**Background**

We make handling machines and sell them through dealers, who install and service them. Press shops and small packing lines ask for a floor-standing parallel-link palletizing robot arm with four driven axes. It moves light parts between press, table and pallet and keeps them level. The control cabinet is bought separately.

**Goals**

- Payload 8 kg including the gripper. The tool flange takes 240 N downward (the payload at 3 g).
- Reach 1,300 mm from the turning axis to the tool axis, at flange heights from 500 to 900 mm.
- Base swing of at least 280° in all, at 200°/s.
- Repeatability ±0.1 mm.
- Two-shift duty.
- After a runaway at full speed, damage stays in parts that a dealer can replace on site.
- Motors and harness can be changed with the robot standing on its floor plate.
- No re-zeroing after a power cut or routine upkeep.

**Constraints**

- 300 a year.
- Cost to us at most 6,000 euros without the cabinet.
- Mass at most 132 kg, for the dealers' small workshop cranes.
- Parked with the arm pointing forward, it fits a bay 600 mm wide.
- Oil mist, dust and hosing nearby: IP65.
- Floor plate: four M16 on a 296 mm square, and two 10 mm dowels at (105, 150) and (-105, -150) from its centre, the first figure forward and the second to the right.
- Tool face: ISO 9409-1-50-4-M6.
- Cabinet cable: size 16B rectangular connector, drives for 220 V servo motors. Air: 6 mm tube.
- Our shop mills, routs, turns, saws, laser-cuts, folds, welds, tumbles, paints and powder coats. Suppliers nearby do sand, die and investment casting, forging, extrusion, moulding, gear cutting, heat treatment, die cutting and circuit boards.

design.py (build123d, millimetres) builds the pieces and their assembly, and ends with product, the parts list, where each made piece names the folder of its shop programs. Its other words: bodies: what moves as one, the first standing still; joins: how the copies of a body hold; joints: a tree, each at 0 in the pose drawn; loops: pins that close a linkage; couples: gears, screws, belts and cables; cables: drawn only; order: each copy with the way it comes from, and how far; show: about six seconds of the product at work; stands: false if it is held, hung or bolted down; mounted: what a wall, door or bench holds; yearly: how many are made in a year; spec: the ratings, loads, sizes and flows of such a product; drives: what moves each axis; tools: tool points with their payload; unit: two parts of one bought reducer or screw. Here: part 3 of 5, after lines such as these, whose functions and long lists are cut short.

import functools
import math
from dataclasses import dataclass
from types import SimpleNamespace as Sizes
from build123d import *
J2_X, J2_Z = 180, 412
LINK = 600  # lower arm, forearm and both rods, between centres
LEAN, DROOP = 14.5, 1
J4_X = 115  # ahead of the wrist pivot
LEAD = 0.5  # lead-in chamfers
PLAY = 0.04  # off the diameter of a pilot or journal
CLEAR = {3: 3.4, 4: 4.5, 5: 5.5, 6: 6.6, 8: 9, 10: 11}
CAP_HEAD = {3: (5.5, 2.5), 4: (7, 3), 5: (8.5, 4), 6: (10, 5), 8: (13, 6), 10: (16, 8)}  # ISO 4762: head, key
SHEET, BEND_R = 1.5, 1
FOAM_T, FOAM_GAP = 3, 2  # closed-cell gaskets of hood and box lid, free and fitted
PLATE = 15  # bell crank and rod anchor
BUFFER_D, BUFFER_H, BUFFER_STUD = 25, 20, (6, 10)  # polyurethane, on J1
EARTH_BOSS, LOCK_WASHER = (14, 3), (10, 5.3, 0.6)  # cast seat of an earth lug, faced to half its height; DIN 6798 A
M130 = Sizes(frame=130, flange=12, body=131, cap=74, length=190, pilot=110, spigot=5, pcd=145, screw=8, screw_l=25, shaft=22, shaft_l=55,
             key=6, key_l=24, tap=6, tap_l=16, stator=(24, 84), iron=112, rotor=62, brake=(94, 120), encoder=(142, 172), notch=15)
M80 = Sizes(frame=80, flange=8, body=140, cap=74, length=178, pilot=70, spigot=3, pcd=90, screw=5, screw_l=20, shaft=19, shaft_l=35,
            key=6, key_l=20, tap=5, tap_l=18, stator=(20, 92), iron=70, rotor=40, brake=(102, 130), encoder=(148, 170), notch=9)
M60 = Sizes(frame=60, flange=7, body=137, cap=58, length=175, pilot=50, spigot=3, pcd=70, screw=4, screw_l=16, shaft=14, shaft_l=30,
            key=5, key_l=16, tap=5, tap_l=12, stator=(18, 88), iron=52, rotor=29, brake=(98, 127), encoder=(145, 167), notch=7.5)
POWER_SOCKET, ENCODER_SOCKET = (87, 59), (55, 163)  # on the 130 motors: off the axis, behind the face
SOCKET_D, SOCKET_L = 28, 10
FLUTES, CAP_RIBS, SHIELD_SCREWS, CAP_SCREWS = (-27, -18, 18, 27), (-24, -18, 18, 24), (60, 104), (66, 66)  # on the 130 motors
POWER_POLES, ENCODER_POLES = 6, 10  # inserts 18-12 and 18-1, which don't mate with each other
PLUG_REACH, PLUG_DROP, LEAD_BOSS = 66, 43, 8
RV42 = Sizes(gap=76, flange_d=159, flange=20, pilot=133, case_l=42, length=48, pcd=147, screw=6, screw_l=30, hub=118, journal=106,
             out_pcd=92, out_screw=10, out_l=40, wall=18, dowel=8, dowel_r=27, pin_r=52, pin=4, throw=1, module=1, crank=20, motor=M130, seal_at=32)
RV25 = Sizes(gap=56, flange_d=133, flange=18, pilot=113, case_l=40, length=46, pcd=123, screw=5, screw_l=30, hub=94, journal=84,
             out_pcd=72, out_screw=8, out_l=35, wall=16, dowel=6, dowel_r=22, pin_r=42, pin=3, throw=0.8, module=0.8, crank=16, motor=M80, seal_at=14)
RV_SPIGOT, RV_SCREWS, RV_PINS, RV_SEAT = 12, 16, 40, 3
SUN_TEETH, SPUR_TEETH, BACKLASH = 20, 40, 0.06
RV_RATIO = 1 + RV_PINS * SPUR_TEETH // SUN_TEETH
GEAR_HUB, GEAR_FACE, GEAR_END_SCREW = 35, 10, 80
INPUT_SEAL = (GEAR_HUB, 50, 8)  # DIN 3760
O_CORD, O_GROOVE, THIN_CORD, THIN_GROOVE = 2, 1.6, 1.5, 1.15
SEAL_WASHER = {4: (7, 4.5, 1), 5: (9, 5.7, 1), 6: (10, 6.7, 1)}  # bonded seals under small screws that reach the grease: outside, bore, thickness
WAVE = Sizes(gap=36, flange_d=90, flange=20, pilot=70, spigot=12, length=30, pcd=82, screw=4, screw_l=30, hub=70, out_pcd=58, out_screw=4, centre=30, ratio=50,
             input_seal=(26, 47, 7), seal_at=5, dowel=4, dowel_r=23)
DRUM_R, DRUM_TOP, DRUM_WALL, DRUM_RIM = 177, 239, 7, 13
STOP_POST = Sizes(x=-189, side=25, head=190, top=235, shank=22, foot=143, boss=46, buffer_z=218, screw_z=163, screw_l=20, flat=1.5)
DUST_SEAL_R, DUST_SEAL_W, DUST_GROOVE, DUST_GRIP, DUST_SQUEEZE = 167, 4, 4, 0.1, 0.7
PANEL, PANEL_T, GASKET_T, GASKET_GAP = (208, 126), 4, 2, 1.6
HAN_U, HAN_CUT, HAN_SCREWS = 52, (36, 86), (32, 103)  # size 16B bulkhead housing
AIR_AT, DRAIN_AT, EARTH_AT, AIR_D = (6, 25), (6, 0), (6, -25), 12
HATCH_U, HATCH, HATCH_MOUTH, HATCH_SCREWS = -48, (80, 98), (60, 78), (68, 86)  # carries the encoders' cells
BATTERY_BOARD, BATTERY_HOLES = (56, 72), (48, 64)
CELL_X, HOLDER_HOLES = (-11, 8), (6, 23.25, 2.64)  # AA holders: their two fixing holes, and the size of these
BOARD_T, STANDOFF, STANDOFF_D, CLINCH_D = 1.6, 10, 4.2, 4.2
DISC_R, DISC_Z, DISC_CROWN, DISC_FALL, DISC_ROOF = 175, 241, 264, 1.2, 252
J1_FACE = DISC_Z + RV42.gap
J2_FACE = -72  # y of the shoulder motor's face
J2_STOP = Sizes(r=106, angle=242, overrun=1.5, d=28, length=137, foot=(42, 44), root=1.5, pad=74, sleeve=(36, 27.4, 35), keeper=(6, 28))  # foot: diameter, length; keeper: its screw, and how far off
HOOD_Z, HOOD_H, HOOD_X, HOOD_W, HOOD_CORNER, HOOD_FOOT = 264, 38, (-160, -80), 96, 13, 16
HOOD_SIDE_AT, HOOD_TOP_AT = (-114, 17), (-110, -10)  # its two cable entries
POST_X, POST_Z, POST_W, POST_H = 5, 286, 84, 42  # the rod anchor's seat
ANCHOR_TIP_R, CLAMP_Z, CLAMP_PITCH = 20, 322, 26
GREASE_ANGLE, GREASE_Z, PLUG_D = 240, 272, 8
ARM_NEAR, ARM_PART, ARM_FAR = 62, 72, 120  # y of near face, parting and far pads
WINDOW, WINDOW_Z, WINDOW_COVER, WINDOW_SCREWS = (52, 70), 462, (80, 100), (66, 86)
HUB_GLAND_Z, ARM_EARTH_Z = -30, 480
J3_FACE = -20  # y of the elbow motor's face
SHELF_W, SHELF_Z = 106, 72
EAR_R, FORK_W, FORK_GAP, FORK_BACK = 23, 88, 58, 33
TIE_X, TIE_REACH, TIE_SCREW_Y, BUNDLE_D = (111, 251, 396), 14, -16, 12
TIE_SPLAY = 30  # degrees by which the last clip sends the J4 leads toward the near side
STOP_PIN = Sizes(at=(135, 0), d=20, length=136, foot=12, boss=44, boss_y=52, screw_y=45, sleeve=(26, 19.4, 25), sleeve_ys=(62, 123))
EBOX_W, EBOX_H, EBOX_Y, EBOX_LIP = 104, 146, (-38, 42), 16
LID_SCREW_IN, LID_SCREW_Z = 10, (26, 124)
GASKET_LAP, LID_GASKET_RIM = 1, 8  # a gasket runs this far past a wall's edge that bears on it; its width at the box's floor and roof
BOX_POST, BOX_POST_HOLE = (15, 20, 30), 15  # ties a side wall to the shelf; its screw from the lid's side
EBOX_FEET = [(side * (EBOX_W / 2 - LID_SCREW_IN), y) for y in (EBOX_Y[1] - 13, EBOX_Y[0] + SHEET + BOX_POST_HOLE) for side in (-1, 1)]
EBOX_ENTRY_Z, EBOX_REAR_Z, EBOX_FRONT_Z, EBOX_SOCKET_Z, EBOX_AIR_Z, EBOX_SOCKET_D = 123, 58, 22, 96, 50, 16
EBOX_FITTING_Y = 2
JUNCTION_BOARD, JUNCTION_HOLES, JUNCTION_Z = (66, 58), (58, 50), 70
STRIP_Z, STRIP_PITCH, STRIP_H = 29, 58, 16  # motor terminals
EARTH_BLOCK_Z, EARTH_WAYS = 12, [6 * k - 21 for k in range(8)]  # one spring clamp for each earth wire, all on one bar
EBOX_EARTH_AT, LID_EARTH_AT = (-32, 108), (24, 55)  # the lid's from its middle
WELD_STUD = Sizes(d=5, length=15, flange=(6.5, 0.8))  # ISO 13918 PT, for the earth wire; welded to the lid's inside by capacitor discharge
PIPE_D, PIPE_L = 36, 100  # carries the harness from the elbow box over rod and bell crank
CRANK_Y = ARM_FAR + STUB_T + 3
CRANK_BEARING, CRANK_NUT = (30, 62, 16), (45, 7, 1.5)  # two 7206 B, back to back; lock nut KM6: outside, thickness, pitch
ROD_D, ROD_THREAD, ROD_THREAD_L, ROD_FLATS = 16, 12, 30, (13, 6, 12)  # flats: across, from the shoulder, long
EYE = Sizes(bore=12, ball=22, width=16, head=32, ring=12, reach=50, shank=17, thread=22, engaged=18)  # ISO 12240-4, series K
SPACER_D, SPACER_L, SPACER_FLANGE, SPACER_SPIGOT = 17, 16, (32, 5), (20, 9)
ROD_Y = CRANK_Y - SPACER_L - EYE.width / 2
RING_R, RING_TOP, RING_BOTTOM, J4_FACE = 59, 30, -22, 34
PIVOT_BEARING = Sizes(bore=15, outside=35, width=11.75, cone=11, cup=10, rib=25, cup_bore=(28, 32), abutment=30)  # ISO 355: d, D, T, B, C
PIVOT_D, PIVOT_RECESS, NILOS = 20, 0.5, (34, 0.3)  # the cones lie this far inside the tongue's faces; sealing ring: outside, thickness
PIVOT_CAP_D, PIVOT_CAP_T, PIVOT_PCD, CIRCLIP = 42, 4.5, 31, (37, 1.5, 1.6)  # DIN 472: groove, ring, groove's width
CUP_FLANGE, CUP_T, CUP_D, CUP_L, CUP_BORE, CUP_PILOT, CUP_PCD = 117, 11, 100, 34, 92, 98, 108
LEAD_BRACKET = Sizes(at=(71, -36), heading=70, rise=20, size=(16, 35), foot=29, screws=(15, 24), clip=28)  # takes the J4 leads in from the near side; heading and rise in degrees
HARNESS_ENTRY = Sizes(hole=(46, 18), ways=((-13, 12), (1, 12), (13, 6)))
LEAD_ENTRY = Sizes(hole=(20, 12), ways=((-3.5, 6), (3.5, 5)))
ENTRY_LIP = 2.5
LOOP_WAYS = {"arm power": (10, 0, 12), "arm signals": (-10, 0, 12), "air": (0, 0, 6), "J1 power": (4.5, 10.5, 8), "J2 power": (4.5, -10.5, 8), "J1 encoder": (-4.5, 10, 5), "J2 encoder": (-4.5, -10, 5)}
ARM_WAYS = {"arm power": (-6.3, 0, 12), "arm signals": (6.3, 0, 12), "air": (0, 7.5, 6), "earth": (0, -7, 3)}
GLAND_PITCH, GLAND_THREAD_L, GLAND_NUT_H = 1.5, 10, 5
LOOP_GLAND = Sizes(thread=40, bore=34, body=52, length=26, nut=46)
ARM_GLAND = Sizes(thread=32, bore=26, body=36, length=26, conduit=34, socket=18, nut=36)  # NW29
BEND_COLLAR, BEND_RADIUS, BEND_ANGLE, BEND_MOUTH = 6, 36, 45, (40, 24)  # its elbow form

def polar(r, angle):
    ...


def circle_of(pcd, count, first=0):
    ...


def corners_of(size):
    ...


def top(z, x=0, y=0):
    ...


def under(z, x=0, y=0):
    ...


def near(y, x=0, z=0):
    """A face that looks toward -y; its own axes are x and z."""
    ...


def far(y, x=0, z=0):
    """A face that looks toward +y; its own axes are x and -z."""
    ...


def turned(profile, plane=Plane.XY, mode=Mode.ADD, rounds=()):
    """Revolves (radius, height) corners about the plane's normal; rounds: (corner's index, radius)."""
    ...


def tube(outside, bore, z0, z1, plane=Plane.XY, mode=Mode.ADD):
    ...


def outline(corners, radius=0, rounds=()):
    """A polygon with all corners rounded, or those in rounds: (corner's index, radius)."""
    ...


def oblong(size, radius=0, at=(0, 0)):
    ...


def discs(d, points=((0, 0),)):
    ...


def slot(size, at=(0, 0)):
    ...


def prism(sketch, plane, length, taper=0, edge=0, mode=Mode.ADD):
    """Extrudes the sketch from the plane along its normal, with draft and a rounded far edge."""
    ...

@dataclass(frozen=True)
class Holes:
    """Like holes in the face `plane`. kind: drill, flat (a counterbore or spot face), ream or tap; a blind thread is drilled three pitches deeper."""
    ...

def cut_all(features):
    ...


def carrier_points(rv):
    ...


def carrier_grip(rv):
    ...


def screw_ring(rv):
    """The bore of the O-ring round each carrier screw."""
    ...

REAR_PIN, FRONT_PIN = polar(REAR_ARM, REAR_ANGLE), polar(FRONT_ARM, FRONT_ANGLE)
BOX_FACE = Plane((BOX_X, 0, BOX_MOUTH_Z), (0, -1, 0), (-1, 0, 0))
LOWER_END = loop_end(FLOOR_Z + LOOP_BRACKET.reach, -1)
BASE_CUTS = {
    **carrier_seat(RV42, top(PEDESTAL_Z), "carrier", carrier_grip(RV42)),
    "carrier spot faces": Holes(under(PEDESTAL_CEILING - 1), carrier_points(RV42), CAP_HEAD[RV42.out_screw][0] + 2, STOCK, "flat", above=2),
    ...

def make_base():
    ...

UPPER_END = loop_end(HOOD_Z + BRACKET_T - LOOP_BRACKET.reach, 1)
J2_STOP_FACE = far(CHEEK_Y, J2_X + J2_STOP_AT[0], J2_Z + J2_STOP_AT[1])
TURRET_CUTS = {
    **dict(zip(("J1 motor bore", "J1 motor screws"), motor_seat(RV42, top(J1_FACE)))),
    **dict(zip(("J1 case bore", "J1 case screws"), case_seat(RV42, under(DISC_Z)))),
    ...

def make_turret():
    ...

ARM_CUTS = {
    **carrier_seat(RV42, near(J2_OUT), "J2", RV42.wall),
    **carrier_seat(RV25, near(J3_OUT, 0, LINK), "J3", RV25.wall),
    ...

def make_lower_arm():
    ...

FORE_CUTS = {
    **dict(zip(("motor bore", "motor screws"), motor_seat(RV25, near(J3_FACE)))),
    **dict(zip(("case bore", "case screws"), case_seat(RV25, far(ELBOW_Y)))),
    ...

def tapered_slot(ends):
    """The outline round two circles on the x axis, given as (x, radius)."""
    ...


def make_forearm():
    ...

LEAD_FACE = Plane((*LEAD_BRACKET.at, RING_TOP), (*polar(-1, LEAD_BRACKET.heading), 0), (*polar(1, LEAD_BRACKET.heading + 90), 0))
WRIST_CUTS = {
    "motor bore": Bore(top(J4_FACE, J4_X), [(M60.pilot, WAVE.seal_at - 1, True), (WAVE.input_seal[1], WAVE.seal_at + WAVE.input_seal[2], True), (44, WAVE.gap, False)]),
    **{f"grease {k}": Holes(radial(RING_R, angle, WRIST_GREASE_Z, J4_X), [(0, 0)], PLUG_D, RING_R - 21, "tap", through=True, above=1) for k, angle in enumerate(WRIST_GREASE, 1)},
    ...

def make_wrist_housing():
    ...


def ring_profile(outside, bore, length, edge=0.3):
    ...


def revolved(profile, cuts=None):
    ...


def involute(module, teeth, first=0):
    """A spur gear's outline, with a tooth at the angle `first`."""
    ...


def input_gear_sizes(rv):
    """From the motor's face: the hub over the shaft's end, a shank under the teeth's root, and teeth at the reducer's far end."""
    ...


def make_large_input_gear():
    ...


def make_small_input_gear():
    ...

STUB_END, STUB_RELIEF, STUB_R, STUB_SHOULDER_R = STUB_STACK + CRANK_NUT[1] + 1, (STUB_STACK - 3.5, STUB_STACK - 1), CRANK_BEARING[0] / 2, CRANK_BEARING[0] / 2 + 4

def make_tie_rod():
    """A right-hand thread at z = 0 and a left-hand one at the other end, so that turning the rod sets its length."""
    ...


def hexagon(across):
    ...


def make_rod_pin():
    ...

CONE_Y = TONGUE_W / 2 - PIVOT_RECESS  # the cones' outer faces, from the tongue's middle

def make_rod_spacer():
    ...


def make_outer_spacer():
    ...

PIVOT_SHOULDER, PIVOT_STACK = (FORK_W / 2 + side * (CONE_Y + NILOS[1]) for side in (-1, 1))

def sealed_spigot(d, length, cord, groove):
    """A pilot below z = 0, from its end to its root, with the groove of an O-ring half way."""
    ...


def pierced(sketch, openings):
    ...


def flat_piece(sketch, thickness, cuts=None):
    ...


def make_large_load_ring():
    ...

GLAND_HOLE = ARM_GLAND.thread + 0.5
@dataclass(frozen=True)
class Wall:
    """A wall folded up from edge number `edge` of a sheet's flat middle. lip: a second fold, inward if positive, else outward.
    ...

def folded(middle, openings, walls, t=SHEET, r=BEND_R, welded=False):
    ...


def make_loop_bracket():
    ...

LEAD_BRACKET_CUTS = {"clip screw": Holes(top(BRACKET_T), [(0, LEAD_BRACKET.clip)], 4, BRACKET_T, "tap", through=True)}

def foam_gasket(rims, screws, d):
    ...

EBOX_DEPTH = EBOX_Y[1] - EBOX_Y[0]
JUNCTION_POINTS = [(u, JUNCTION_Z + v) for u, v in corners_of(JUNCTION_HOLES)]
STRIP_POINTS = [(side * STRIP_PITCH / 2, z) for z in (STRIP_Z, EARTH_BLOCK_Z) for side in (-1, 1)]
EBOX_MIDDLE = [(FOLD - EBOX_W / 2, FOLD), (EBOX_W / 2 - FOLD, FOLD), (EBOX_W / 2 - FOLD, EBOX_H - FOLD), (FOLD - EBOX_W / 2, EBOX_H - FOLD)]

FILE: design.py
def elbow_box_sheet():
    """The box lies on its far wall, with its own y up from the forearm's shelf."""
    mid, deep, ways = EBOX_H / 2, EBOX_Y[1] - EBOX_FITTING_Y, LEAD_ENTRY.hole[::-1]
    nuts = [[((way * (z - mid), LID_SCREW_IN), d) for z, d in zip(LID_SCREW_Z, (CLEAR[3], CLINCH_D))] for way in (1, -1)]
    front = [((EBOX_SOCKET_Z - mid, deep), EBOX_SOCKET_D + 0.4), ((EBOX_AIR_Z - mid, deep), AIR_D + 0.4), ((EBOX_FRONT_Z - mid, deep), ways)]
    walls = [Wall(1, EBOX_DEPTH, front, EBOX_LIP, nuts[0]), Wall(3, EBOX_DEPTH, [((mid - EBOX_REAR_Z, deep), ways)], EBOX_LIP, nuts[1]),
             Wall(0, EBOX_DEPTH, [((x, EBOX_Y[1] - y), CLEAR[5]) for x, y in EBOX_FEET]), Wall(2, EBOX_DEPTH)]
    return EBOX_MIDDLE, [((0, EBOX_ENTRY_Z), GLAND_HOLE), (EBOX_EARTH_AT, 5), *[(at, STANDOFF_D) for at in JUNCTION_POINTS + STRIP_POINTS]], walls


def make_elbow_box():
    return folded(*elbow_box_sheet(), welded=True)


BOX_POST_CUTS = {
    "foot screw": Holes(top(BOX_POST[2]), [(0, 0)], CLEAR[5], BOX_POST[2], through=True),
    "lid screw": Holes(near(-BOX_POST_HOLE), [(0, LID_SCREW_Z[0] - SHEET)], 3, 7, "tap"),
}


def make_box_post():
    return flat_piece(oblong(BOX_POST[:2], 0, (0, BOX_POST[1] / 2 - BOX_POST_HOLE)), BOX_POST[2], BOX_POST_CUTS)


LID_POINTS = [(side * (EBOX_W / 2 - LID_SCREW_IN), z) for z in LID_SCREW_Z for side in (-1, 1)]
LID_HOLES, LID_H = [(x, z - EBOX_H / 2) for x, z in LID_POINTS], EBOX_H + 2 * GASKET_LAP
LID_RIMS = [corners_of((EBOX_W, LID_H)), corners_of((EBOX_W - 2 * EBOX_LIP, LID_H - 2 * LID_GASKET_RIM))]  # outside of lid and gasket, and the gasket's inside


def box_lid_outline():
    return pierced(outline(LID_RIMS[0], GASKET_LAP), [(at, CLEAR[3]) for at in LID_HOLES])


def make_box_lid():
    return flat_piece(box_lid_outline(), SHEET)


def make_lid_gasket():
    """It lies on the side walls' lips and on the edges of floor and roof."""
    return foam_gasket(LID_RIMS, LID_HOLES, 3)


def bare_board(size, holes, more=()):
    return flat_piece(pierced(oblong(size), [*[(at, 3.2) for at in corners_of(holes)], *more]), BOARD_T)


def make_battery_board():
    u, v, d = HOLDER_HOLES
    return bare_board(BATTERY_BOARD, BATTERY_HOLES, [((x + side * u, side * v), d) for x in CELL_X for side in (-1, 1)])


def make_junction_board():
    return bare_board(JUNCTION_BOARD, JUNCTION_HOLES)


# ================================================================ bought: servo motors, drawn to their frames
RUN = 0.06  # on the diameter, where a bought unit's parts turn in each other


def bearing_sizes(m):
    """Outside diameter, width, and the two places behind the face."""
    return m.shaft + 18, 8, (2, m.brake[1] + 2)

def motor_housing(m):
    half, bolts = m.frame / 2, circle_of(m.pcd, 4, 45)
    outside, width, places = bearing_sizes(m)
    notch_at = bolts[0][0] + 0.4 * m.notch + 4
    with BuildPart() as housing:
        prism(oblong((m.frame, m.frame), m.frame / 13), under(0), m.body)
        turned([(0, 0), (m.pilot / 2 - PLAY / 2, 0), (m.pilot / 2 - PLAY / 2, m.spigot - LEAD), (m.pilot / 2 - LEAD, m.spigot), (0, m.spigot)])
        for z in (m.flange + 2, m.body - 5):
            with BuildSketch(under(-z)):
                Rectangle(m.frame + 2, m.frame + 2)
                Rectangle(m.frame - 1, m.frame - 1, mode=Mode.SUBTRACT)
            extrude(amount=0.8, mode=Mode.SUBTRACT)
        if m is M130:
            flutes = [(side * half, v) for side in (-1, 1) for v in FLUTES]
            prism(discs(5, flutes + [(v, u) for u, v in flutes]), under(-m.flange - 6), m.body - m.flange - 14, mode=Mode.SUBTRACT)
            prism(oblong((m.cap + 4, m.cap + 4), 8), under(-m.body), 14)
            prism(discs(m.cap), under(-m.body), m.length - m.body, edge=5)
            tube(m.cap - 12, 0, 0, 1, top(-m.length), Mode.SUBTRACT)
            for v in CAP_RIBS:
                for size, at in (((2.5, m.cap), (v, 0)), ((m.cap, 2.5), (0, v))):
                    prism(oblong(size, 0, at), under(-m.body), m.length - m.body - 10)
            for d, pattern, z in ((8, SHIELD_SCREWS, m.body), (5.5, CAP_SCREWS, m.body + 14)):
                for at in corners_of(pattern):
                    prism(discs(d), under(-z, *at), d / 2, edge=d / 8)
                    prism(hexagon(d / 2), top(-z - d / 2, *at), d / 4, mode=Mode.SUBTRACT)
            x, z = POWER_SOCKET
            prism(outline([(1 - half, -z - 17), (-x, -z - 17), (-x, -z + 17), (1 - half, -z + 30)]), near(18), 36)
            x, z = ENCODER_SOCKET
            prism(oblong((x - 26, 36), 0, (-(x + 26) / 2, -z)), near(18), 36)
            for x, z in (POWER_SOCKET, ENCODER_SOCKET):
                prism(discs(SOCKET_D), Plane((-x, 0, -z), z_dir=(-1, 0, 0)), SOCKET_L)
        else:
            boss = 2 if m is M80 else 0
            prism(oblong((m.cap, m.cap), m.cap / 4), under(-m.body), m.length - m.body - boss, edge=3)
            if boss:
                prism(discs(m.cap - 22), under(boss - m.length), boss, edge=1)
            for z in lead_places(m):
                prism(oblong((16, 18), 3), Plane((5 - half, 0, -z), (0, 0, 1), (-1, 0, 0)), 5 + LEAD_BOSS, edge=1.5)
        for at in corners_of((2 * notch_at, 2 * notch_at)):
            prism(oblong((2 * m.notch + 8, 2 * m.notch + 8), 0.6 * m.notch, at), under(-m.flange), m.length, mode=Mode.SUBTRACT)
        prism(discs(CLEAR[m.screw], bolts), under(0), m.flange, mode=Mode.SUBTRACT)
        free = m.shaft / 2 + 1
        turned([(0, m.spigot), (free, m.spigot), (free, -places[0]), (outside / 2, -places[0]), (outside / 2, -places[0] - width - 2), (m.iron / 2, -places[0] - width - 2), (m.iron / 2, -m.brake[1]),
                (outside / 2, -m.brake[1]), (outside / 2, -places[1] - width), (free, -places[1] - width), (free, -m.encoder[0]), (m.cap / 2 - 5, -m.encoder[0]), (m.cap / 2 - 5, 4 - m.length), (0, 4 - m.length)], mode=Mode.SUBTRACT)
    return housing.part


def lead_places(m):
    """Power and encoder outlets of the two small motors, behind the face."""
    return m.stator[1], m.encoder[0] - 2


def motor_stator(m):
    """Twelve slots, and the winding's heads at both ends."""
    a, b = m.stator
    with BuildPart() as stator:
        tube(m.iron, m.rotor + 1, -b, -a)
        prism(discs(m.iron / 9, circle_of((m.iron + m.rotor) / 2 - 2, 12)), top(-b), b - a, mode=Mode.SUBTRACT)
        for z in (-b - 6, -a):
            tube(m.iron - 6, m.rotor + 4, z, z + 6)
    return stator.part


def key_place(m):
    return Pos(m.shaft / 2, 0, m.shaft_l - 4.5 - m.key_l / 2)


def motor_rotor(m):
    a, b = m.stator
    r, tail = m.shaft / 2, m.encoder[0]
    with BuildPart() as rotor:
        turned([(0, m.shaft_l), (r - LEAD, m.shaft_l), (r - 0.01, m.shaft_l - LEAD), (r - 0.01, -a), (m.rotor / 2, -a), (m.rotor / 2, -b), (r - 0.01, -b), (r - 0.01, 2 - tail), (4, 2 - tail), (4, -tail - 14), (0, -tail - 14)])
        add(key_place(m) * parallel_key(m.key, m.key_l), mode=Mode.SUBTRACT)
        cut_all({"end": shaft_thread(m)})
    return rotor.part


def shaft_thread(m):
    return Holes(top(m.shaft_l), [(0, 0)], m.tap, m.tap_l, "tap")


def motor_bearing(m):
    outside, width, _ = bearing_sizes(m)
    return bearing_ring(m.shaft + RUN, outside, width)


def bearing_ring(bore, outside, width):
    """A sealed bearing as one piece."""
    a, b, third = bore / 2, outside / 2, (outside - bore) / 7
    return revolved([(a, 0), (a + third, 0), (a + third, 0.8), (b - third, 0.8), (b - third, 0), (b, 0), (b, width), (b - third, width), (b - third, width - 0.8), (a + third, width - 0.8), (a + third, width), (a, width)])


def motor_brake(m):
    """Coil body, armature and friction disc."""
    a, b = m.brake
    r, big = m.shaft / 2 + 0.5, m.iron / 2 - 3
    return revolved([(r, -b), (big, -b), (big, -a - 9), (big - 5, -a - 9), (big - 5, -a - 8), (big, -a - 8), (big, -a - 5), (big - 5, -a - 5), (big - 5, -a - 3), (big, -a - 3), (big, -a), (r, -a)])


def motor_encoder(m):
    a, b = m.encoder
    return revolved([(4 + RUN / 2, -a), (20, -a), (20, -a - 5), (18, -a - 5), (18, -b), (0, -b), (0, -a - 15), (4 + RUN / 2, -a - 15)])


@functools.cache
def parallel_key(size, length):
    """DIN 6885 A; its x is radial and its z along the shaft."""
    with BuildPart() as key:
        prism(slot((length, size)), Plane((-0.6 * size, 0, 0), (0, 0, 1), (1, 0, 0)), size)
    return key.part


def elbow_plug(poles):
    """A size 18 elbow plug with its threaded coupling nut and cable clamp; the cable leaves along +x."""
    bend, inner = 14, poles // 5
    with BuildPart() as plug:
        turned([(SOCKET_D / 2, 0), (16, 0), (17, 2), (17, 14), (16, 16), (14, 16), (14, 19), (15.5, 19), (15.5, 29), (14, 29), (14, 32), (17, 32), (17, 37), (14.5, 38), (14.5, 46), (12, 47),
                (12, PLUG_REACH - bend), (0, PLUG_REACH - bend), (0, SOCKET_L), (SOCKET_D / 2, SOCKET_L)])
        revolve(top(PLUG_REACH - bend) * discs(24), Axis((bend, 0, PLUG_REACH - bend), (0, 1, 0)), 90)
        turned([(0, bend), (12, bend), (12, 20), (14.5, 21), (14.5, PLUG_DROP - 5), (15.5, PLUG_DROP - 5), (15.5, PLUG_DROP), (0, PLUG_DROP)], Plane((0, 0, PLUG_REACH), z_dir=(1, 0, 0)))
        prism(discs(1.7, circle_of(16, poles - inner) + circle_of(6 * (inner - 1), inner)), top(SOCKET_L), 8, mode=Mode.SUBTRACT)
    return plug.part


# ================================================================ bought: cycloidal reducers
def rv_sizes(rv):
    """Along z: hold flange, two discs, shaft flange, and the spur gears sunk in the output face."""
    discs_end = rv.length - 26
    return Sizes(discs_end=discs_end, disc=discs_end / 2 - 0.5, bearing=10, bore=rv.pilot - 12, crank_r=rv.module * (SUN_TEETH + SPUR_TEETH) / 2, spur=rv.length - 1 - GEAR_FACE,
                 sun_bore=rv.module * (SUN_TEETH + 2) + 3, post=rv.crank + 2, post_r=rv.pin_r * 0.62)


def rv_case(rv):
    s, r = rv_sizes(rv), rv.pilot / 2 - PLAY / 2
    groove = (-RV_SPIGOT / 2 - 1.4, -RV_SPIGOT / 2 + 1.4)
    with BuildPart() as case:
        turned([(s.bore / 2, -RV_SPIGOT), (r - LEAD, -RV_SPIGOT), (r, LEAD - RV_SPIGOT), (r, groove[0]), (rv.pilot / 2 - O_GROOVE, groove[0]), (rv.pilot / 2 - O_GROOVE, groove[1]), (r, groove[1]), (r, 0),
                (rv.flange_d / 2, 0), (rv.flange_d / 2, rv.flange), (r, rv.flange), (r, rv.case_l), (rv.hub / 2 + RUN, rv.case_l), (rv.hub / 2 + RUN, rv.case_l - 5), (s.bore / 2, rv.case_l - 5),
                (s.bore / 2, s.discs_end + 1), (rv.pin_r + 0.3, s.discs_end + 1), (rv.pin_r + 0.3, -1), (s.bore / 2, -1)])
        prism(discs(rv.pin, circle_of(2 * rv.pin_r, RV_PINS)), top(0), s.discs_end)
        prism(discs(CLEAR[rv.screw], circle_of(rv.pcd, RV_SCREWS, 180 / RV_SCREWS)), top(0), rv.flange, mode=Mode.SUBTRACT)
    return case.part


def carrier_threads(rv):
    return Holes(top(rv.length), carrier_points(rv), rv.out_screw, rv.out_l - carrier_grip(rv) + 2, "tap")


def rv_carrier(rv):
    s, hub = rv_sizes(rv), rv.hub / 2 - PLAY / 2
    cranks, neck = [(side * s.crank_r, 0) for side in (-1, 1)], s.discs_end + 1 + s.bearing
    with BuildPart() as carrier:
        tube(rv.journal, s.sun_bore, -1 - s.bearing, -1)
        prism(discs(s.post, [(0, side * s.post_r) for side in (-1, 1)]), top(-1), s.discs_end + 2)
        turned([(s.sun_bore / 2, s.discs_end + 1), (rv.journal / 2, s.discs_end + 1), (rv.journal / 2, neck), (hub, neck), (hub, rv.length - LEAD), (hub - LEAD, rv.length), (s.sun_bore / 2, rv.length)])
        prism(discs(rv.crank + RUN, cranks), top(-RV_SPIGOT), rv.length, mode=Mode.SUBTRACT)
        prism(discs(rv.module * (SPUR_TEETH + 2) + 1.5, cranks), top(s.spur - 0.5), GEAR_FACE + 2, mode=Mode.SUBTRACT)
        tube(rv.hub - 3, rv.hub - 8.6, rv.length - O_GROOVE, rv.length, mode=Mode.SUBTRACT)
        cut_all({"screws": carrier_threads(rv), "dowel": Holes(top(rv.length), [(0, -rv.dowel_r)], rv.dowel, rv.dowel + 4)})
    return carrier.part


def rv_bearing(rv):
    s = rv_sizes(rv)
    return bearing_ring(rv.journal + RUN, s.bore, s.bearing)


def rv_crankshaft(rv):
    """Two opposite eccentrics, and the spur gear that the input gear drives."""
    s = rv_sizes(rv)
    with BuildPart() as shaft:
        tube(rv.crank, 0, -1 - s.bearing, s.spur)
        for side, z in ((1, 0), (-1, s.discs_end - s.disc)):
            prism(discs(rv.crank + 4, [(side * rv.throw, 0)]), top(z), s.disc)
        extrude(top(s.spur) * involute(rv.module, SPUR_TEETH, 180 / SPUR_TEETH), GEAR_FACE - 1, (0, 0, 1))
    return shaft.part


def rv_disc(rv):
    """One lobe fewer than the ring has pins."""
    s, lobes = rv_sizes(rv), RV_PINS - 1

    def flank(angle):
        centre = Vector(*polar(rv.pin_r, angle)) - Vector(*polar(rv.throw, RV_PINS * angle))
        outward = Vector(*polar(rv.pin_r, angle)) - Vector(*polar(RV_PINS * rv.throw, RV_PINS * angle))
        return centre - outward.normalized() * (rv.pin / 2 + 0.1)

    rim = [Edge.make_spline([flank((k + step) * 360 / lobes) for step in (0, 0.04, 0.1, 0.2, 0.35, 0.5, 0.65, 0.8, 0.9, 0.96, 1)]) for k in range(lobes)]
    with BuildPart() as disc:
        extrude(Face(Wire(rim)), s.disc, (0, 0, 1))
        for d, points in ((s.sun_bore + 2, [(0, 0)]), (rv.crank + 4 + RUN, [(side * s.crank_r, 0) for side in (-1, 1)]), (s.post + 2 * rv.throw + 1, [(0, side * s.post_r) for side in (-1, 1)])):
            prism(discs(d, points), top(0), s.disc, mode=Mode.SUBTRACT)
    return disc.part


# ================================================================ bought: strain wave unit
WAVE_THREADS = Holes(top(WAVE.length), circle_of(WAVE.out_pcd, 8, 22.5), WAVE.out_screw, 9, "tap")
WAVE_END = M60.shaft_l - WAVE.gap + 4


def make_circular_spline():
    """With the crossed roller bearing's outer ring."""
    race = WAVE.hub / 2 + RUN / 2
    profile = [(26.2, -WAVE.spigot), *sealed_spigot(WAVE.pilot, WAVE.spigot, O_CORD, O_GROOVE), (WAVE.flange_d / 2, 0), (WAVE.flange_d / 2, WAVE.flange), (race, WAVE.flange), (race, 17), (race + 2.5, 14.5), (race, 12),
               (race, 8), (29, 8), (29, -2), (26.2, -2)]
    return revolved(profile, {"holes": Holes(top(WAVE.flange), circle_of(WAVE.pcd, 8, 22.5), CLEAR[WAVE.screw], WAVE.flange, through=True)})


def make_flexspline():
    """With the crossed roller bearing's inner ring."""
    r = WAVE.hub / 2
    profile = [(25.3, -11), (26.1, -11), (26.1, 9), (r, 9), (r, 12), (r + 2.5, 14.5), (r, 17), (r, WAVE.length), (WAVE.centre / 2 + LEAD, WAVE.length), (WAVE.centre / 2, WAVE.length - LEAD), (WAVE.centre / 2, 8), (25.3, 8)]
    return revolved(profile, {"screws": WAVE_THREADS, "dowel": Holes(top(WAVE.length), [(WAVE.dowel_r, 0)], WAVE.dowel, 5)})


def make_wave_generator():
    mouth, floor, hub = WAVE.seal_at - WAVE.gap, M60.shaft_l - WAVE.gap, WAVE.input_seal[0] / 2
    with BuildPart() as generator:
        turned([(M60.shaft / 2, mouth), (hub - 1, mouth), (hub, mouth + 2), (hub, -10), (25.25, -10), (25.25, -3), (hub, -3), (hub, WAVE_END), (CLEAR[M60.tap] / 2, WAVE_END), (CLEAR[M60.tap] / 2, floor), (M60.shaft / 2, floor)])
        prism(oblong((M60.shaft / 2 + 2.3, M60.key), 0, (M60.shaft / 4 + 1.15, 0)), top(mouth), floor - mouth, mode=Mode.SUBTRACT)
    return generator.part


# ================================================================ bought: bearings, seals and rod ends
def race(sizes, inner_d, outer):
    bore, outside, width = sizes
    return revolved(ring_profile(outside, inner_d + RUN, width, 0.3) if outer else ring_profile(inner_d, bore, width, 0.3))


def make_pivot_cone():
    """With its rollers; z runs from its outer face toward the other bearing."""
    b, (small, large) = PIVOT_BEARING, ((d - RUN) / 2 for d in PIVOT_BEARING.cup_bore)
    mouth, roller_end = b.width - b.cup, b.cone - 1
    return revolved([(b.bore / 2 + 0.3, 0), (b.rib / 2, 0), (b.rib / 2, 1), (large, mouth), (large + (small - large) * (roller_end - mouth) / b.cup, roller_end), (PIVOT_D / 2 + 1, roller_end),
                     (PIVOT_D / 2 + 1, b.cone), (b.bore / 2 + 0.3, b.cone), (b.bore / 2, b.cone - 0.3), (b.bore / 2, 0.3)])


def make_pivot_cup():
    b, (small, large) = PIVOT_BEARING, (d / 2 for d in PIVOT_BEARING.cup_bore)
    mouth = b.width - b.cup
    return revolved([(large, mouth), (b.outside / 2, mouth), (b.outside / 2, b.width - 0.6), (b.outside / 2 - 0.6, b.width), (small, b.width)])


def make_nilos_ring():
    """It is clamped on the cone's face, and its rim runs on the cup's."""
    b, (outside, t) = PIVOT_BEARING, NILOS
    mouth = b.width - b.cup
    return revolved([(b.bore / 2 + PLAY, -t), (outside / 2, -t), (outside / 2, mouth - RUN), (outside / 2 - t, mouth - RUN), (outside / 2 - t, 0), (b.bore / 2 + PLAY, 0)])


def make_crank_nut():
    outside, high, _ = CRANK_NUT
    with BuildPart() as lock_nut:
        turned([(STUB_R, 0), (outside / 2 - 3.5, 0), (outside / 2, 2), (outside / 2, high), (STUB_R, high)])
        for angle in range(0, 360, 90):
            prism(Rot(0, 0, angle) * oblong((4, 5), 0, (outside / 2, 0)), top(0), high, mode=Mode.SUBTRACT)
    return lock_nut.part


def lip_seal(sizes):
    """DIN 3760, with its open side up and its press allowance."""
    a, b, width = sizes[0] / 2, (sizes[1] + 0.25) / 2, sizes[2]
    return revolved([(a + 1, 0), (b, 0), (b, width), (b - 1.5, width), (b - 1.5, 2), (a + 2.5, 2), (a + 2.5, width - 1), (a + 1, width - 1), (a - 0.2, width - 2.5), (a + 1, width - 4)])


@functools.cache
def o_ring(bore, cord=O_CORD):
    with BuildPart() as ring:
        Torus((bore + cord) / 2, cord / 2)
    return ring.part


def make_dust_seal():
    a, b, lip = DUST_SEAL_R - DUST_SEAL_W / 2 - DUST_GRIP, DUST_SEAL_R + DUST_SEAL_W / 2 + DUST_GRIP, DISC_Z - DRUM_TOP + DUST_SQUEEZE
    return revolved([(a, -DUST_GROOVE), (b, -DUST_GROOVE), (b, 0), (b - 1, 0), (b, lip), (b - 1, lip), (a, 0)])


def make_circlip():
    with BuildPart() as clip:
        tube(CIRCLIP[0], PIVOT_BEARING.abutment, 0, CIRCLIP[1])
        prism(oblong((CIRCLIP[0], 6), 0, (CIRCLIP[0] / 2, 0)), top(0), CIRCLIP[1], mode=Mode.SUBTRACT)
    return clip.part


EYE_THREAD = Holes(Plane((EYE.reach, 0, 0), z_dir=(1, 0, 0)), [(0, 0)], ROD_THREAD, EYE.thread, "tap")


def make_rod_end():
    along = Plane((0, 0, 0), (0, 1, 0), (1, 0, 0))
    with BuildPart() as eye:
        turned(ring_profile(EYE.head, 10, EYE.ring, 1.2), top(-EYE.ring / 2))
        turned([(0, 13), (EYE.ring / 2 - 0.5, 13), (EYE.shank / 2, 22), (EYE.shank / 2, EYE.reach), (0, EYE.reach)], along)
        prism(hexagon(19), along.offset(EYE.reach), -7)
        Sphere((EYE.ball + RUN) / 2, mode=Mode.SUBTRACT)
        cut_all({"thread": EYE_THREAD})
    return eye.part


def make_rod_ball():
    with BuildPart() as ball:
        Sphere(EYE.ball / 2)
        tube(EYE.ball + 2, EYE.bore, -EYE.width / 2, EYE.width / 2, mode=Mode.INTERSECT)
    return ball.part


def make_buffer():
    r, (d, length) = BUFFER_D / 2, BUFFER_STUD
    return revolved([*shank(d, length), (d / 2, 0), (r, 0), (r, BUFFER_H - 1.5), (r - 1.5, BUFFER_H), (0, BUFFER_H)])


# ================================================================ bought: connectors and cable fittings
HAN_FLANGE, HAN_H = 4, 22


def make_connector():
    """The bulkhead housing with its insert, which reaches back through the plate; the flange includes its own gasket."""
    with BuildPart() as housing:
        prism(oblong((45, 116), 4), top(0), HAN_FLANGE)
        prism(oblong((43, 93), 5), top(0), HAN_H)
        prism(oblong((37, 87), 3), top(HAN_H), -8, mode=Mode.SUBTRACT)
        prism(oblong((33, 78), 2), top(-14), HAN_H + 12)
        prism(discs(2.5, [(u, v) for u in (-10, 0, 10) for v in range(-33, 34, 6)]), top(HAN_H - 2), -6, mode=Mode.SUBTRACT)
        prism(discs(CLEAR[4], corners_of(HAN_SCREWS)), top(0), HAN_FLANGE, mode=Mode.SUBTRACT)
    return housing.part


def make_connector_lever():
    side = outline([(22, 8), (34, 8), (58, 23), (58, 33), (35, 41), (26, 41), (26, 33), (36, 26), (22, 17)], 2.5)
    with BuildPart() as lever:
        for x in (-23.5, 21.5):
            prism(side, Plane((x, 0, 0), (0, 1, 0), (1, 0, 0)), 2)
        prism(oblong((2, 7), 0.8, (56.5, 28)), Plane((-22, 0, 0), (0, 1, 0), (1, 0, 0)), 44)
    return lever.part


def make_air_bulkhead():
    """A push-in union for 6 mm tube; z = 0 is the wall's outside."""
    with BuildPart() as union:
        turned([(2, -18), (AIR_D / 2, -18), (AIR_D / 2, 0), (8, 0), (8, 14), (6, 14), (6, 16), (3, 16), (3, 4), (2, 4)])
        prism(hexagon(19), top(0), 10)
        tube(4, 0, -18, 16, mode=Mode.SUBTRACT)
        for z in (-18, 4):
            tube(6, 0, z, z + 12, mode=Mode.SUBTRACT)
    return union.part


def make_blanking_plug():
    return revolved([(0, 4), (3, 4), (3, 17), (4, 17), (4, 22), (0, 22)])


DRAIN_FITTING_L = 20


def make_drain_fitting():
    """A straight push-in fitting for 6 mm tube; its taper thread lies below z = 0."""
    with BuildPart() as fitting:
        turned([(0, -8), (PLUG_D / 2, -8), (PLUG_D / 2, 2), (6, 2), (6, DRAIN_FITTING_L), (0, DRAIN_FITTING_L)])
        prism(hexagon(13), top(2), 6)
        tube(4, 0, -8, DRAIN_FITTING_L, mode=Mode.SUBTRACT)
        tube(6, 0, DRAIN_FITTING_L - 12, DRAIN_FITTING_L, mode=Mode.SUBTRACT)
    return fitting.part


def make_tool_socket():
    r = EBOX_SOCKET_D / 2
    return revolved([(0, -16), (r, -16), (r, 0), (12, 0), (12, 3), (10, 3), (10, 6), (12, 6), (12, 16), (11, 17), (8, 17), (8, 8), (0, 8)])


def make_earth_lug():
    with BuildPart() as lug:
        prism(pierced(tapered_slot([(0, 5), (13, 2.5)]), [((0, 0), 5.3)]), top(0), 1)
        turned([(0, 9), (2, 9), (2, 17), (0, 17)], Plane((0, 0, 2.5), z_dir=(1, 0, 0)))
    return lug.part


def make_weld_stud():
    r, (flange_d, flange_t) = WELD_STUD.d / 2, WELD_STUD.flange
    return revolved([(0, 0), (flange_d / 2, 0), (flange_d / 2, flange_t), (r, flange_t), (r, WELD_STUD.length), (0, WELD_STUD.length)])


def cable_entry(entry):
    """A split rubber grommet; the wall lies from z = 0 to its thickness."""
    wide = tuple(v + 2 * ENTRY_LIP for v in entry.hole)
    with BuildPart() as grommet:
        prism(slot(entry.hole), top(0), SHEET)
        prism(slot(wide), top(SHEET), 2, edge=1)
        prism(slot(wide), top(0), -2, 30)
        for x, d in entry.ways:
            prism(discs(d, [(x, 0)]), top(-2), SHEET + 4, mode=Mode.SUBTRACT)
    return grommet.part


CLAMP_H, CLAMP_WAYS_Z = 46, 25


def make_harness_clamp():
    """A stacked block clamp: its screws run along z, its cables along x."""
    with BuildPart() as clamp:
        prism(pierced(oblong((16, CLAMP_PITCH + 10), 3), [((0, side * CLAMP_PITCH / 2), CLEAR[5]) for side in (-1, 1)]), top(0), CLAMP_H)
        for x, d in HARNESS_ENTRY.ways:
            tube(d, 0, -8, 8, Plane((0, 0, CLAMP_WAYS_Z - x), z_dir=(1, 0, 0)), Mode.SUBTRACT)
    return clamp.part


def gland_body(g, length):
    """Thread and collar; z = 0 is the wall's outside."""
    return turned([(g.bore / 2, -GLAND_THREAD_L), (g.thread / 2, -GLAND_THREAD_L), (g.thread / 2, 0), (g.body / 2, 0), (g.body / 2, length), (g.bore / 2, length)])


def gland_mouth(plane, outside, length, conduit, socket, ways):
    """The clamping insert, and ahead of it the socket that grips the conduit."""
    turned([(0, 0), (outside / 2, 0), (outside / 2, length - 2), (outside / 2 - 2, length), (conduit / 2, length), (conduit / 2, length - socket), (0, length - socket)], plane)
    for u, v, d in ways:
        prism(discs(d, [(u, v)]), plane, length, mode=Mode.SUBTRACT)


def straight_gland(g, ways):
    with BuildPart() as gland:
        gland_body(g, BEND_COLLAR)
        gland_mouth(top(BEND_COLLAR), g.body, g.length - BEND_COLLAR, g.bore + 2, 3, ways)
    return gland.part


def make_loop_gland():
    return straight_gland(LOOP_GLAND, LOOP_WAYS.values())


def make_hub_gland():
    return straight_gland(ARM_GLAND, list(ARM_WAYS.values())[:3])


BEND_END = Plane(Pos(0, BEND_RADIUS, BEND_COLLAR) * Rot(-BEND_ANGLE, 0, 0) * Pos(0, -BEND_RADIUS, 0))


def make_conduit_elbow():
    """It turns toward +y; its insert has the ways of both ends of the conduit."""
    g = ARM_GLAND
    with BuildPart() as elbow:
        gland_body(g, BEND_COLLAR)
        revolve(top(BEND_COLLAR) * pierced(discs(g.thread), [((0, 0), g.bore)]), Axis((0, BEND_RADIUS, BEND_COLLAR), (-1, 0, 0)), BEND_ANGLE)
        gland_mouth(BEND_END, *BEND_MOUTH, g.conduit, g.socket, ARM_WAYS.values())
    return elbow.part


TIE_W, TIE_HEAD = 3, 4


def cable_tie(bundle):
    with BuildPart() as tie:
        tube(bundle + 2, 0, -TIE_W / 2, TIE_W / 2)
        prism(oblong((TIE_HEAD, TIE_HEAD), 0.5, ((bundle + TIE_HEAD) / 2, 0)), top(-TIE_HEAD / 2), TIE_HEAD)
        tube(bundle, 0, -TIE_HEAD, TIE_HEAD, mode=Mode.SUBTRACT)
    return tie.part


def make_cable_clip():
    """A P-clip; its screw is at the origin and its loop toward +y."""
    with BuildPart() as clip:
        prism(oblong((9, TIE_REACH + 5), 0, (0, (TIE_REACH - 5) / 2)), top(0), 1)
        loop = Plane((0, TIE_REACH, BUNDLE_D / 2 + 1), z_dir=(1, 0, 0))
        tube(BUNDLE_D + 1.6, 0, -4.5, 4.5, loop)
        tube(BUNDLE_D, 0, -4.5, 4.5, loop, Mode.SUBTRACT)
        tube(CLEAR[4], 0, 0, 1, mode=Mode.SUBTRACT)
    return clip.part


def spring_terminals(width, entry, entries):
    with BuildPart() as strip:
        prism(pierced(oblong((STRIP_PITCH + 8, width), 2), [((side * STRIP_PITCH / 2, 0), CLEAR[3]) for side in (-1, 1)]), top(0), BOARD_T)
        prism(oblong((STRIP_PITCH - 9, width)), top(0), STRIP_H)
        prism(discs(entry, entries), top(STRIP_H), -5, mode=Mode.SUBTRACT)
    return strip.part


def make_terminal_strip():
    return spring_terminals(20, 2.6, [(4 * k - 22, v) for k in range(12) for v in (-5, 5)])


def make_earth_block():
    return spring_terminals(10, 3.6, [(x, 0) for x in EARTH_WAYS])


# ================================================================ bought: fasteners
def with_socket(profile, key, face, depth):
    with BuildPart() as screw:
        turned(profile)
        prism(hexagon(key), top(face), -depth, mode=Mode.SUBTRACT)
    return screw.part


def shank(d, length):
    return [(0, -length), (d / 2 - 0.5, -length), (d / 2, 0.5 - length)]


@functools.cache
def cap_screw(d, length):
    head, key = CAP_HEAD[d]
    return with_socket([*shank(d, length), (d / 2, 0), (head / 2, 0), (head / 2, 0.9 * d), (head / 2 - 0.1 * d, d), (0, d)], key, d, 0.55 * d)


@functools.cache
def button_screw(d, length):
    head, high = 1.75 * d if d > 5 else 1.9 * d, 0.55 * d
    return with_socket([*shank(d, length), (d / 2, 0), (head / 2, 0), (head / 2, 0.15 * high), (0.38 * head, 0.7 * high), (0.22 * head, high), (0, high)], 0.6 * d, high, 0.6 * high)


@functools.cache
def countersunk_screw(d, length):
    return with_socket([*shank(d, length), (d / 2, -0.62 * d), (1.12 * d, 0), (0, 0)], 0.6 * d, 0, 0.4 * d)


@functools.cache
def set_screw(d, length):
    return with_socket([*shank(d, length), (d / 2, 0), (0, 0)], d / 2, 0, d / 2)


@functools.cache
def nut(d, across, high, collar=0):
    with BuildPart() as piece:
        prism(hexagon(across), top(0), high)
        turned([(0, 0), (across / 2, 0), (0.6 * across, 0.06 * across), (0.6 * across, high - 0.06 * across), (across / 2, high), (0, high)], mode=Mode.INTERSECT)
        if collar:
            turned([(0, high), (across / 2 - 0.5, high), (across / 2 - 1.6, high + collar), (0, high + collar)])
        tube(d, 0, 0, high + collar, mode=Mode.SUBTRACT)
    return piece.part


@functools.cache
def dowel(d, length):
    return revolved([(0, 0), (0.4 * d, 0), (d / 2, 0.1 * d), (d / 2, length - 0.1 * d), (0.4 * d, length), (0, length)])


def sleeve(outside, bore, length):
    return revolved([(bore / 2, 0), (outside / 2, 0), (outside / 2, length), (bore / 2, length)])


STANDOFF_THREAD = Holes(top(STANDOFF), [(0, 0)], 3, 6, "tap")


def make_standoff():
    return revolved([(0, 0), (STANDOFF_D / 2, 0), (STANDOFF_D / 2, STANDOFF), (0, STANDOFF)], {"thread": STANDOFF_THREAD})


def make_clinch_nut():
    return revolved([(1.5, -0.9), (CLINCH_D / 2, -0.9), (CLINCH_D / 2, 0), (3.15, 0), (3.15, 1.5), (1.5, 1.5)])


WORLD = Location()
ARM = Pos(J2_X, 0, J2_Z) * Rot(0, -LEAN, 0)
J3 = (ARM * Pos(0, 0, LINK)).position
FORE = Pos(J3) * Rot(0, DROOP, 0)
PIVOT = (FORE * Pos(LINK, 0, 0)).position
WRIST = Pos(PIVOT)
FLIP = Rot(180, 0, 0)


def drive_frames(motor, rv, turn):
    """Places in one cycloidal drive whose carrier stands `turn` degrees from its case."""
    s, case = rv_sizes(rv), motor * Pos(0, 0, rv.gap)
    carrier, crank_turn = case * Rot(0, 0, turn), -RV_PINS * turn
    return Sizes(rv=rv, motor=motor, rotor=motor * Rot(0, 0, RV_RATIO * turn), case=case, carrier=carrier, seal=motor * Pos(0, 0, rv.seal_at),
                 bearings=[case * Pos(0, 0, z) for z in (-1 - s.bearing, s.discs_end + 1)],
                 cranks=[carrier * Pos(side * s.crank_r, 0, 0) * Rot(0, 0, crank_turn) for side in (1, -1)],
                 discs=[carrier * Rot(0, 0, half) * Pos(*polar(rv.throw, crank_turn), z) for half, z in ((0, 0), (180, s.discs_end - s.disc))],
                 case_screws=[case * Pos(u, v, rv.flange) for u, v in circle_of(rv.pcd, RV_SCREWS, 180 / RV_SCREWS)],
                 screw_rings=[carrier * place for place in carrier_threads(rv).places(THIN_GROOVE / 2)], load_ring=carrier * Pos(0, 0, rv.length + rv.wall),
                 out_screws=[carrier * place for place in carrier_threads(rv).places(carrier_grip(rv))],
                 dowel=carrier * Pos(0, -rv.dowel_r, rv.length - rv.dowel - 4),
                 case_ring=case * Pos(0, 0, -RV_SPIGOT / 2), face_ring=carrier * Pos(0, 0, rv.length - O_GROOVE / 2),
                 end_washer=motor * Pos(0, 0, input_gear_sizes(rv).end), end_screw=motor * Pos(0, 0, input_gear_sizes(rv).end + SEAL_WASHER[rv.motor.tap][2]))


D1 = drive_frames(under(J1_FACE).location, RV42, 0)
D2 = drive_frames(far(J2_FACE, J2_X, J2_Z).location, RV42, -LEAN)
D3 = drive_frames(FORE * far(J3_FACE).location * Rot(0, 0, -90), RV25, 90 - LEAN - DROOP)
J4_MOTOR = WRIST * under(J4_FACE, J4_X).location
J4_UNIT = J4_MOTOR * Pos(0, 0, WAVE.gap)
J4_FLANGE = J4_UNIT * Pos(0, 0, WAVE.length)
CUP = WRIST * under(RING_BOTTOM, J4_X).location
STUB = ARM * far(ARM_FAR, 0, LINK).location
CRANK = near(CRANK_Y + PLATE, J3.X, J3.Z).location
CRANK_HUB = far(CRANK_Y, J3.X, J3.Z).location
ANCHOR = near(CRANK_Y + PLATE, POST_X, POST_Z).location
PIVOT_PIN = FORE * near(FORK_W / 2, LINK).location
PIVOT_RINGS = [WRIST * face(side * CONE_Y).location for face, side in ((near, 1), (far, -1))]
OUTER_SPACERS = [place * Pos(0, 0, PIVOT_BEARING.width) for place in PIVOT_RINGS]
PIVOT_CAP = PIVOT_PIN * Pos(0, 0, PIVOT_STACK)
PIN_AT = [Vector(centre.X + x, ROD_Y, centre.Z + z) for centre, (x, z) in ((ARM.position, REAR_PIN), (J3, REAR_PIN), (J3, FRONT_PIN), (PIVOT, FRONT_PIN))]  # turret, crank, crank, wrist
SPACERS = [(far if k < 3 else near)(ROD_Y + (1 if k < 3 else -1) * EYE.width / 2, p.X, p.Z).location for k, p in enumerate(PIN_AT)]
PINS = [SPACERS[0] * Pos(0, 0, SPACER_L + PLATE) * FLIP, *[place * Pos(0, 0, -EYE.width) for place in SPACERS[1:]]]  # the turret's pin draws out away from the J1 motor
RODS = [near(ROD_Y, p.X, p.Z).location * Rot(0, 0, angle) for p, angle in ((PIN_AT[0], 90 + LEAN), (PIN_AT[2], -DROOP))]
LEFT_ENDS = [rod * Pos(LINK, 0, 0) * Rot(0, 0, 180) for rod in RODS]
PLATE_AT = BOX_FACE.offset(GASKET_GAP).location
HAN = PLATE_AT * Pos(HAN_U, 0, PANEL_T)
HATCH_AT = PLATE_AT * Pos(HATCH_U, 0, PANEL_T + GASKET_GAP)
BATTERY = HATCH_AT * Pos(0, 0, SHEET - STANDOFF) * FLIP
BULKHEADS = [PLATE_AT * Pos(*AIR_AT, PANEL_T), FORE * Plane((EBOX_W / 2, EBOX_FITTING_Y, SHELF_Z + EBOX_AIR_Z), (0, 1, 0), (1, 0, 0)).location,
             PLATE_AT * Pos(*DRAIN_AT, PANEL_T)]  # air in, air out, J1 grease drain
SOCKET = BULKHEADS[1] * Pos(0, EBOX_SOCKET_Z - EBOX_AIR_Z, 0)
DRAIN = BASE_CUTS["drain"].places(-BASE_CUTS["drain"].depth)[0] * FLIP
CLAMP = far(CRANK_Y + PLATE, POST_X, CLAMP_Z).location
EBOX = FORE * near(EBOX_Y[1], 0, SHELF_Z).location
LID = EBOX * Pos(0, EBOX_H / 2, EBOX_DEPTH + FOAM_GAP)

LID_STUD = LID * Pos(*LID_EARTH_AT) * FLIP
EARTHS = [PLATE_AT * Pos(*EARTH_AT, 0) * Rot(0, 180, 0), EBOX * Pos(*EBOX_EARTH_AT, SHEET) * Rot(0, 0, 60),
          LID_STUD * Pos(0, 0, WELD_STUD.flange[1]),
          BASE_CUTS["earth screw"].places()[0], ARM * ARM_CUTS["earth screw"].places()[0]]  # studs in plate, elbow box and lid; screws in base and lower arm
LUGS = [place * Pos(0, 0, LOCK_WASHER[2]) for place in EARTHS]
HUB_COVER, WINDOW_AT = ARM * far(ARM_FAR + GASKET_GAP).location, ARM * far(ARM_FAR + GASKET_GAP, 0, WINDOW_Z).location
IN_GAP = Pos(0, 0, -(GASKET_GAP + GASKET_T) / 2)  # a gasket under its cover
HOOD_SIDE = far(HOOD_W / 2 - SHEET, HOOD_SIDE_AT[0], HOOD_Z + HOOD_SIDE_AT[1]).location
HOOD_TOP = Plane((*HOOD_TOP_AT, HOOD_Z + HOOD_H - SHEET), (0, 1, 0), (0, 0, 1)).location
LOOP_ENDS = [LOWER_END.location, UPPER_END.location]
HUB_GLAND, PIPE = HUB_COVER * Pos(0, -HUB_GLAND_Z, SHEET), FORE * far(EBOX_Y[1], 0, SHELF_Z + EBOX_ENTRY_Z).location
CONDUIT_ELBOWS = [WINDOW_AT * Pos(0, 0, SHEET) * Rot(0, 0, 180), PIPE * Pos(0, 0, PIPE_L)]
LEAD_ENTRIES = [FORE * Plane((side * (EBOX_W / 2 - SHEET), EBOX_FITTING_Y, SHELF_Z + z), (0, 1, 0), (side, 0, 0)).location for side, z in ((-1, EBOX_REAR_Z), (1, EBOX_FRONT_Z))]
POWER_PLUGS, ENCODER_PLUGS = ([drive.motor * Plane((-x, 0, -z), way, (-1, 0, 0)).location for drive, way in ((D1, (0, 0, 1)), (D2, (0, 1, 0)))] for x, z in (POWER_SOCKET, ENCODER_SOCKET))
LEAD_HOLDER = WRIST * LEAD_FACE.location
CLIPS = [*[FORE * place * Rot(0, 0, 180 - splay) for place, splay in zip(FORE_CUTS["tie screws"].places(), (0, 0, TIE_SPLAY))],
         LEAD_HOLDER * LEAD_BRACKET_CUTS["clip screw"].places()[0] * Rot(0, 0, 180 - LEAD_BRACKET.rise)]
GREASE = [*TURRET_CUTS["J1 grease"].places(-1), *TURRET_CUTS["J2 grease"].places(),
          ARM * ARM_CUTS["drain"].places(-ARM_CUTS["drain"].depth)[0] * FLIP, *[frame * cuts[f"grease {k}"].places(-1)[0] for frame, cuts in ((FORE, FORE_CUTS), (WRIST, WRIST_CUTS)) for k in (1, 2)]]
POST_AXIS, J3_STOP = Pos(STOP_POST.x, 0, 0), FORE * far(STOP_PIN.foot, *STOP_PIN.at).location
BUFFERS = [POST_AXIS * face(side * STOP_POST.side / 2, 0, STOP_POST.buffer_z).location for face, side in ((near, -1), (far, 1))]
J2_STOP_PIN, KEEPER = J2_STOP_FACE.offset(-J2_STOP.foot[1]).location, TURRET_CUTS["keeper screw"].places()[0]
J4_RINGS = Sizes(spline=WAVE.pilot - 2 * O_CORD, cup=round(CUP_PILOT - 2 * THIN_CORD), flange=WAVE.centre - 2 * O_CORD)  # bores


def station(frame, at, along, across):
    """A place on a bundle of cables: its z runs along the bundle."""
    along, across = Vector(along).normalized(), Vector(across)
    return frame * Plane(at, across - along * along.dot(across), along).location


J1_POWER_TIE = station(WORLD, (-121, 56, 324), (-1, 0, -0.2), (0, 1, 0))
J1_ENCODER_TIE = station(WORLD, (-118, -15, 404), (-0.2, 0.4, 1), (-1, 0, 0))
J2_TIES = [station(WORLD, at, along, (0.7, 0.7, 0)) for at, along in (((-79, -62, 301), (0.15, -0.3, -1)), ((-53, -105, 270), (0.65, -0.75, -0.12)))]
J2_TIES += [station(WORLD, at, along, (0, 1, 0)) for at, along in (((17, -150, 294), (0.6, -0.1, 0.8)), ((28, -150, 329), (0.15, 0, 1)))]
ELBOW_TIES = [station(FORE, at, along, (0, 1, 0)) for at, along in (((-74, -14, 93), (-0.1, -0.4, -1)), ((-75, -47, 41), (0, -0.45, -1)))]
BOW_TIE = station(FORE, (532, -103, 20), (1, -0.2, -0.06), (0, -1, 1))
SLEEVE_END = station(WRIST, (71, -4, 96), (-0.15, -0.1, 1), (0, 1, 0))


def on(frame, holes, lift=0):
    return [frame * place for place in holes.places(lift)]


def motor_screws(frame, m):
    return [frame * Pos(u, v, -m.flange) * FLIP for u, v in circle_of(m.pcd, 4, 45)]


def motor_bearings(frame, m):
    _, width, places = bearing_sizes(m)
    return [frame * Pos(0, 0, -z - width) for z in places]


def ring_bores(rv):
    """O-rings on the case's pilot and in the carrier's face."""
    return round(rv.pilot - 2 * O_GROOVE - 0.4), rv.hub - 8


if __name__ == "__main__":
    housing_l, stator_l, rotor_l, brake_l, encoder_l, bearing_l = (part(M130) for part in (motor_housing, motor_stator, motor_rotor, motor_brake, motor_encoder, motor_bearing))
    case_l, carrier_l, main_l, crankshaft_l, disc_l = (part(RV42) for part in (rv_case, rv_carrier, rv_bearing, rv_crankshaft, rv_disc))
    main_e, crankshaft_e, disc_e, bearing_e, bearing_w = rv_bearing(RV25), rv_crankshaft(RV25), rv_disc(RV25), motor_bearing(M80), motor_bearing(M60)
    gear_l, input_seal, grease_plug, buffer = make_large_input_gear(), lip_seal(INPUT_SEAL), set_screw(PLUG_D, 8), make_buffer()
    power_plug, encoder_plug = elbow_plug(POWER_POLES), elbow_plug(ENCODER_POLES)
    case_ring_l, face_ring_l = map(o_ring, ring_bores(RV42))
    case_ring_e, face_ring_e = map(o_ring, ring_bores(RV25))
    crank_inner, crank_outer = (race(CRANK_BEARING, 43, outer) for outer in (False, True))
    pivot_inner, pivot_outer, nilos_ring, outer_spacer = make_pivot_cone(), make_pivot_cup(), make_nilos_ring(), make_outer_spacer()
    rod, rod_end, ball, rod_pin, spacer = make_tie_rod(), make_rod_end(), make_rod_ball(), make_rod_pin(), make_rod_spacer()
    lead_entry, loop_bracket, loop_gland, conduit_elbow = cable_entry(LEAD_ENTRY), make_loop_bracket(), make_loop_gland(), make_conduit_elbow()
    lever, bulkhead, clip, standoff, clinch = make_connector_lever(), make_air_bulkhead(), make_cable_clip(), make_standoff(), make_clinch_nut()
    stud, lug, post, stop_sleeve, lock_washer = revolved([(0, 0), (2.5, 0), (2.5, 16), (0, 16)]), make_earth_lug(), make_box_post(), sleeve(*STOP_PIN.sleeve), sleeve(*LOCK_WASHER)
    thick_tie, tie = cable_tie(13), cable_tie(BUNDLE_D)
    washer = {d: sleeve(*sizes) for d, sizes in SEAL_WASHER.items()}
    large = (D1, D2)
    assembly = Compound(children=[
        WORLD * make_base(),  # Base-1
        WORLD * make_turret(),  # Turret-1
        ARM * make_lower_arm(),  # Lower arm-1
        FORE * make_forearm(),  # Forearm-1
        WRIST * make_wrist_housing(),  # Wrist housing-1
        *[d.motor * housing_l for d in large],  # Large motor housing
        *[d.motor * stator_l for d in large],  # Large stator
        *[d.rotor * rotor_l for d in large],  # Large rotor
        *[d.motor * brake_l for d in large],  # Large brake
        *[d.motor * encoder_l for d in large],  # Large encoder
        *[place * bearing_l for d in large for place in motor_bearings(d.motor, M130)],  # Large motor bearing
        *[place * power_plug for place in POWER_PLUGS],  # Motor plug
        *[place * encoder_plug for place in ENCODER_PLUGS],  # Encoder plug
        *[d.rotor * key_place(M130) * parallel_key(M130.key, M130.key_l) for d in large],  # Large key
        *[d.rotor * gear_l for d in large],  # Large input gear
        *[d.end_washer * washer[M130.tap] for d in large],  # Large gear washer
        *[d.end_screw * cap_screw(M130.tap, GEAR_END_SCREW) for d in large],  # Large gear screw
        *[place * cap_screw(M130.screw, M130.screw_l) for d in large for place in motor_screws(d.motor, M130)],  # Large motor screw
        *[d.case * case_l for d in large],  # Large reducer case
        *[d.carrier * carrier_l for d in large],  # Large carrier
        *[place * main_l for d in large for place in d.bearings],  # Large main bearing
        *[place * crankshaft_l for d in large for place in d.cranks],  # Large crankshaft
        *[place * disc_l for d in large for place in d.discs],  # Large cycloid disc
        *[d.case_ring * case_ring_l for d in large],  # Large case ring
        *[d.face_ring * face_ring_l for d in large],  # Large carrier ring
        *[d.dowel * dowel(RV42.dowel, 20) for d in large],  # Large carrier dowel
        *[place * cap_screw(RV42.screw, RV42.screw_l) for d in large for place in d.case_screws],  # Large case screw
        *[place * o_ring(screw_ring(RV42), THIN_CORD) for d in large for place in d.screw_rings],  # Large screw ring
        D2.load_ring * make_large_load_ring(),  # Large load ring-1
        *[place * cap_screw(RV42.out_screw, RV42.out_l) for d in large for place in d.out_screws],  # Large carrier screw
        *[d.seal * input_seal for d in (D1, D2, D3)],  # Input seal
        *[place * grease_plug for place in GREASE],  # Grease plug
        D3.motor * motor_housing(M80),  # Elbow motor housing-1
        D3.motor * motor_stator(M80),  # Elbow stator-1
        D3.rotor * motor_rotor(M80),  # Elbow rotor-1
        D3.motor * motor_brake(M80),  # Elbow brake-1
        D3.motor * motor_encoder(M80),  # Elbow encoder-1
        *[place * bearing_e for place in motor_bearings(D3.motor, M80)],  # Elbow motor bearing
        D3.rotor * key_place(M80) * parallel_key(M80.key, M80.key_l),  # Elbow key-1
        D3.rotor * make_small_input_gear(),  # Small input gear-1
        D3.end_washer * washer[M80.tap],  # Elbow gear washer-1
        D3.end_screw * cap_screw(M80.tap, GEAR_END_SCREW),  # Elbow gear screw-1
        *[place * cap_screw(M80.screw, M80.screw_l) for place in motor_screws(D3.motor, M80)],  # Elbow motor screw
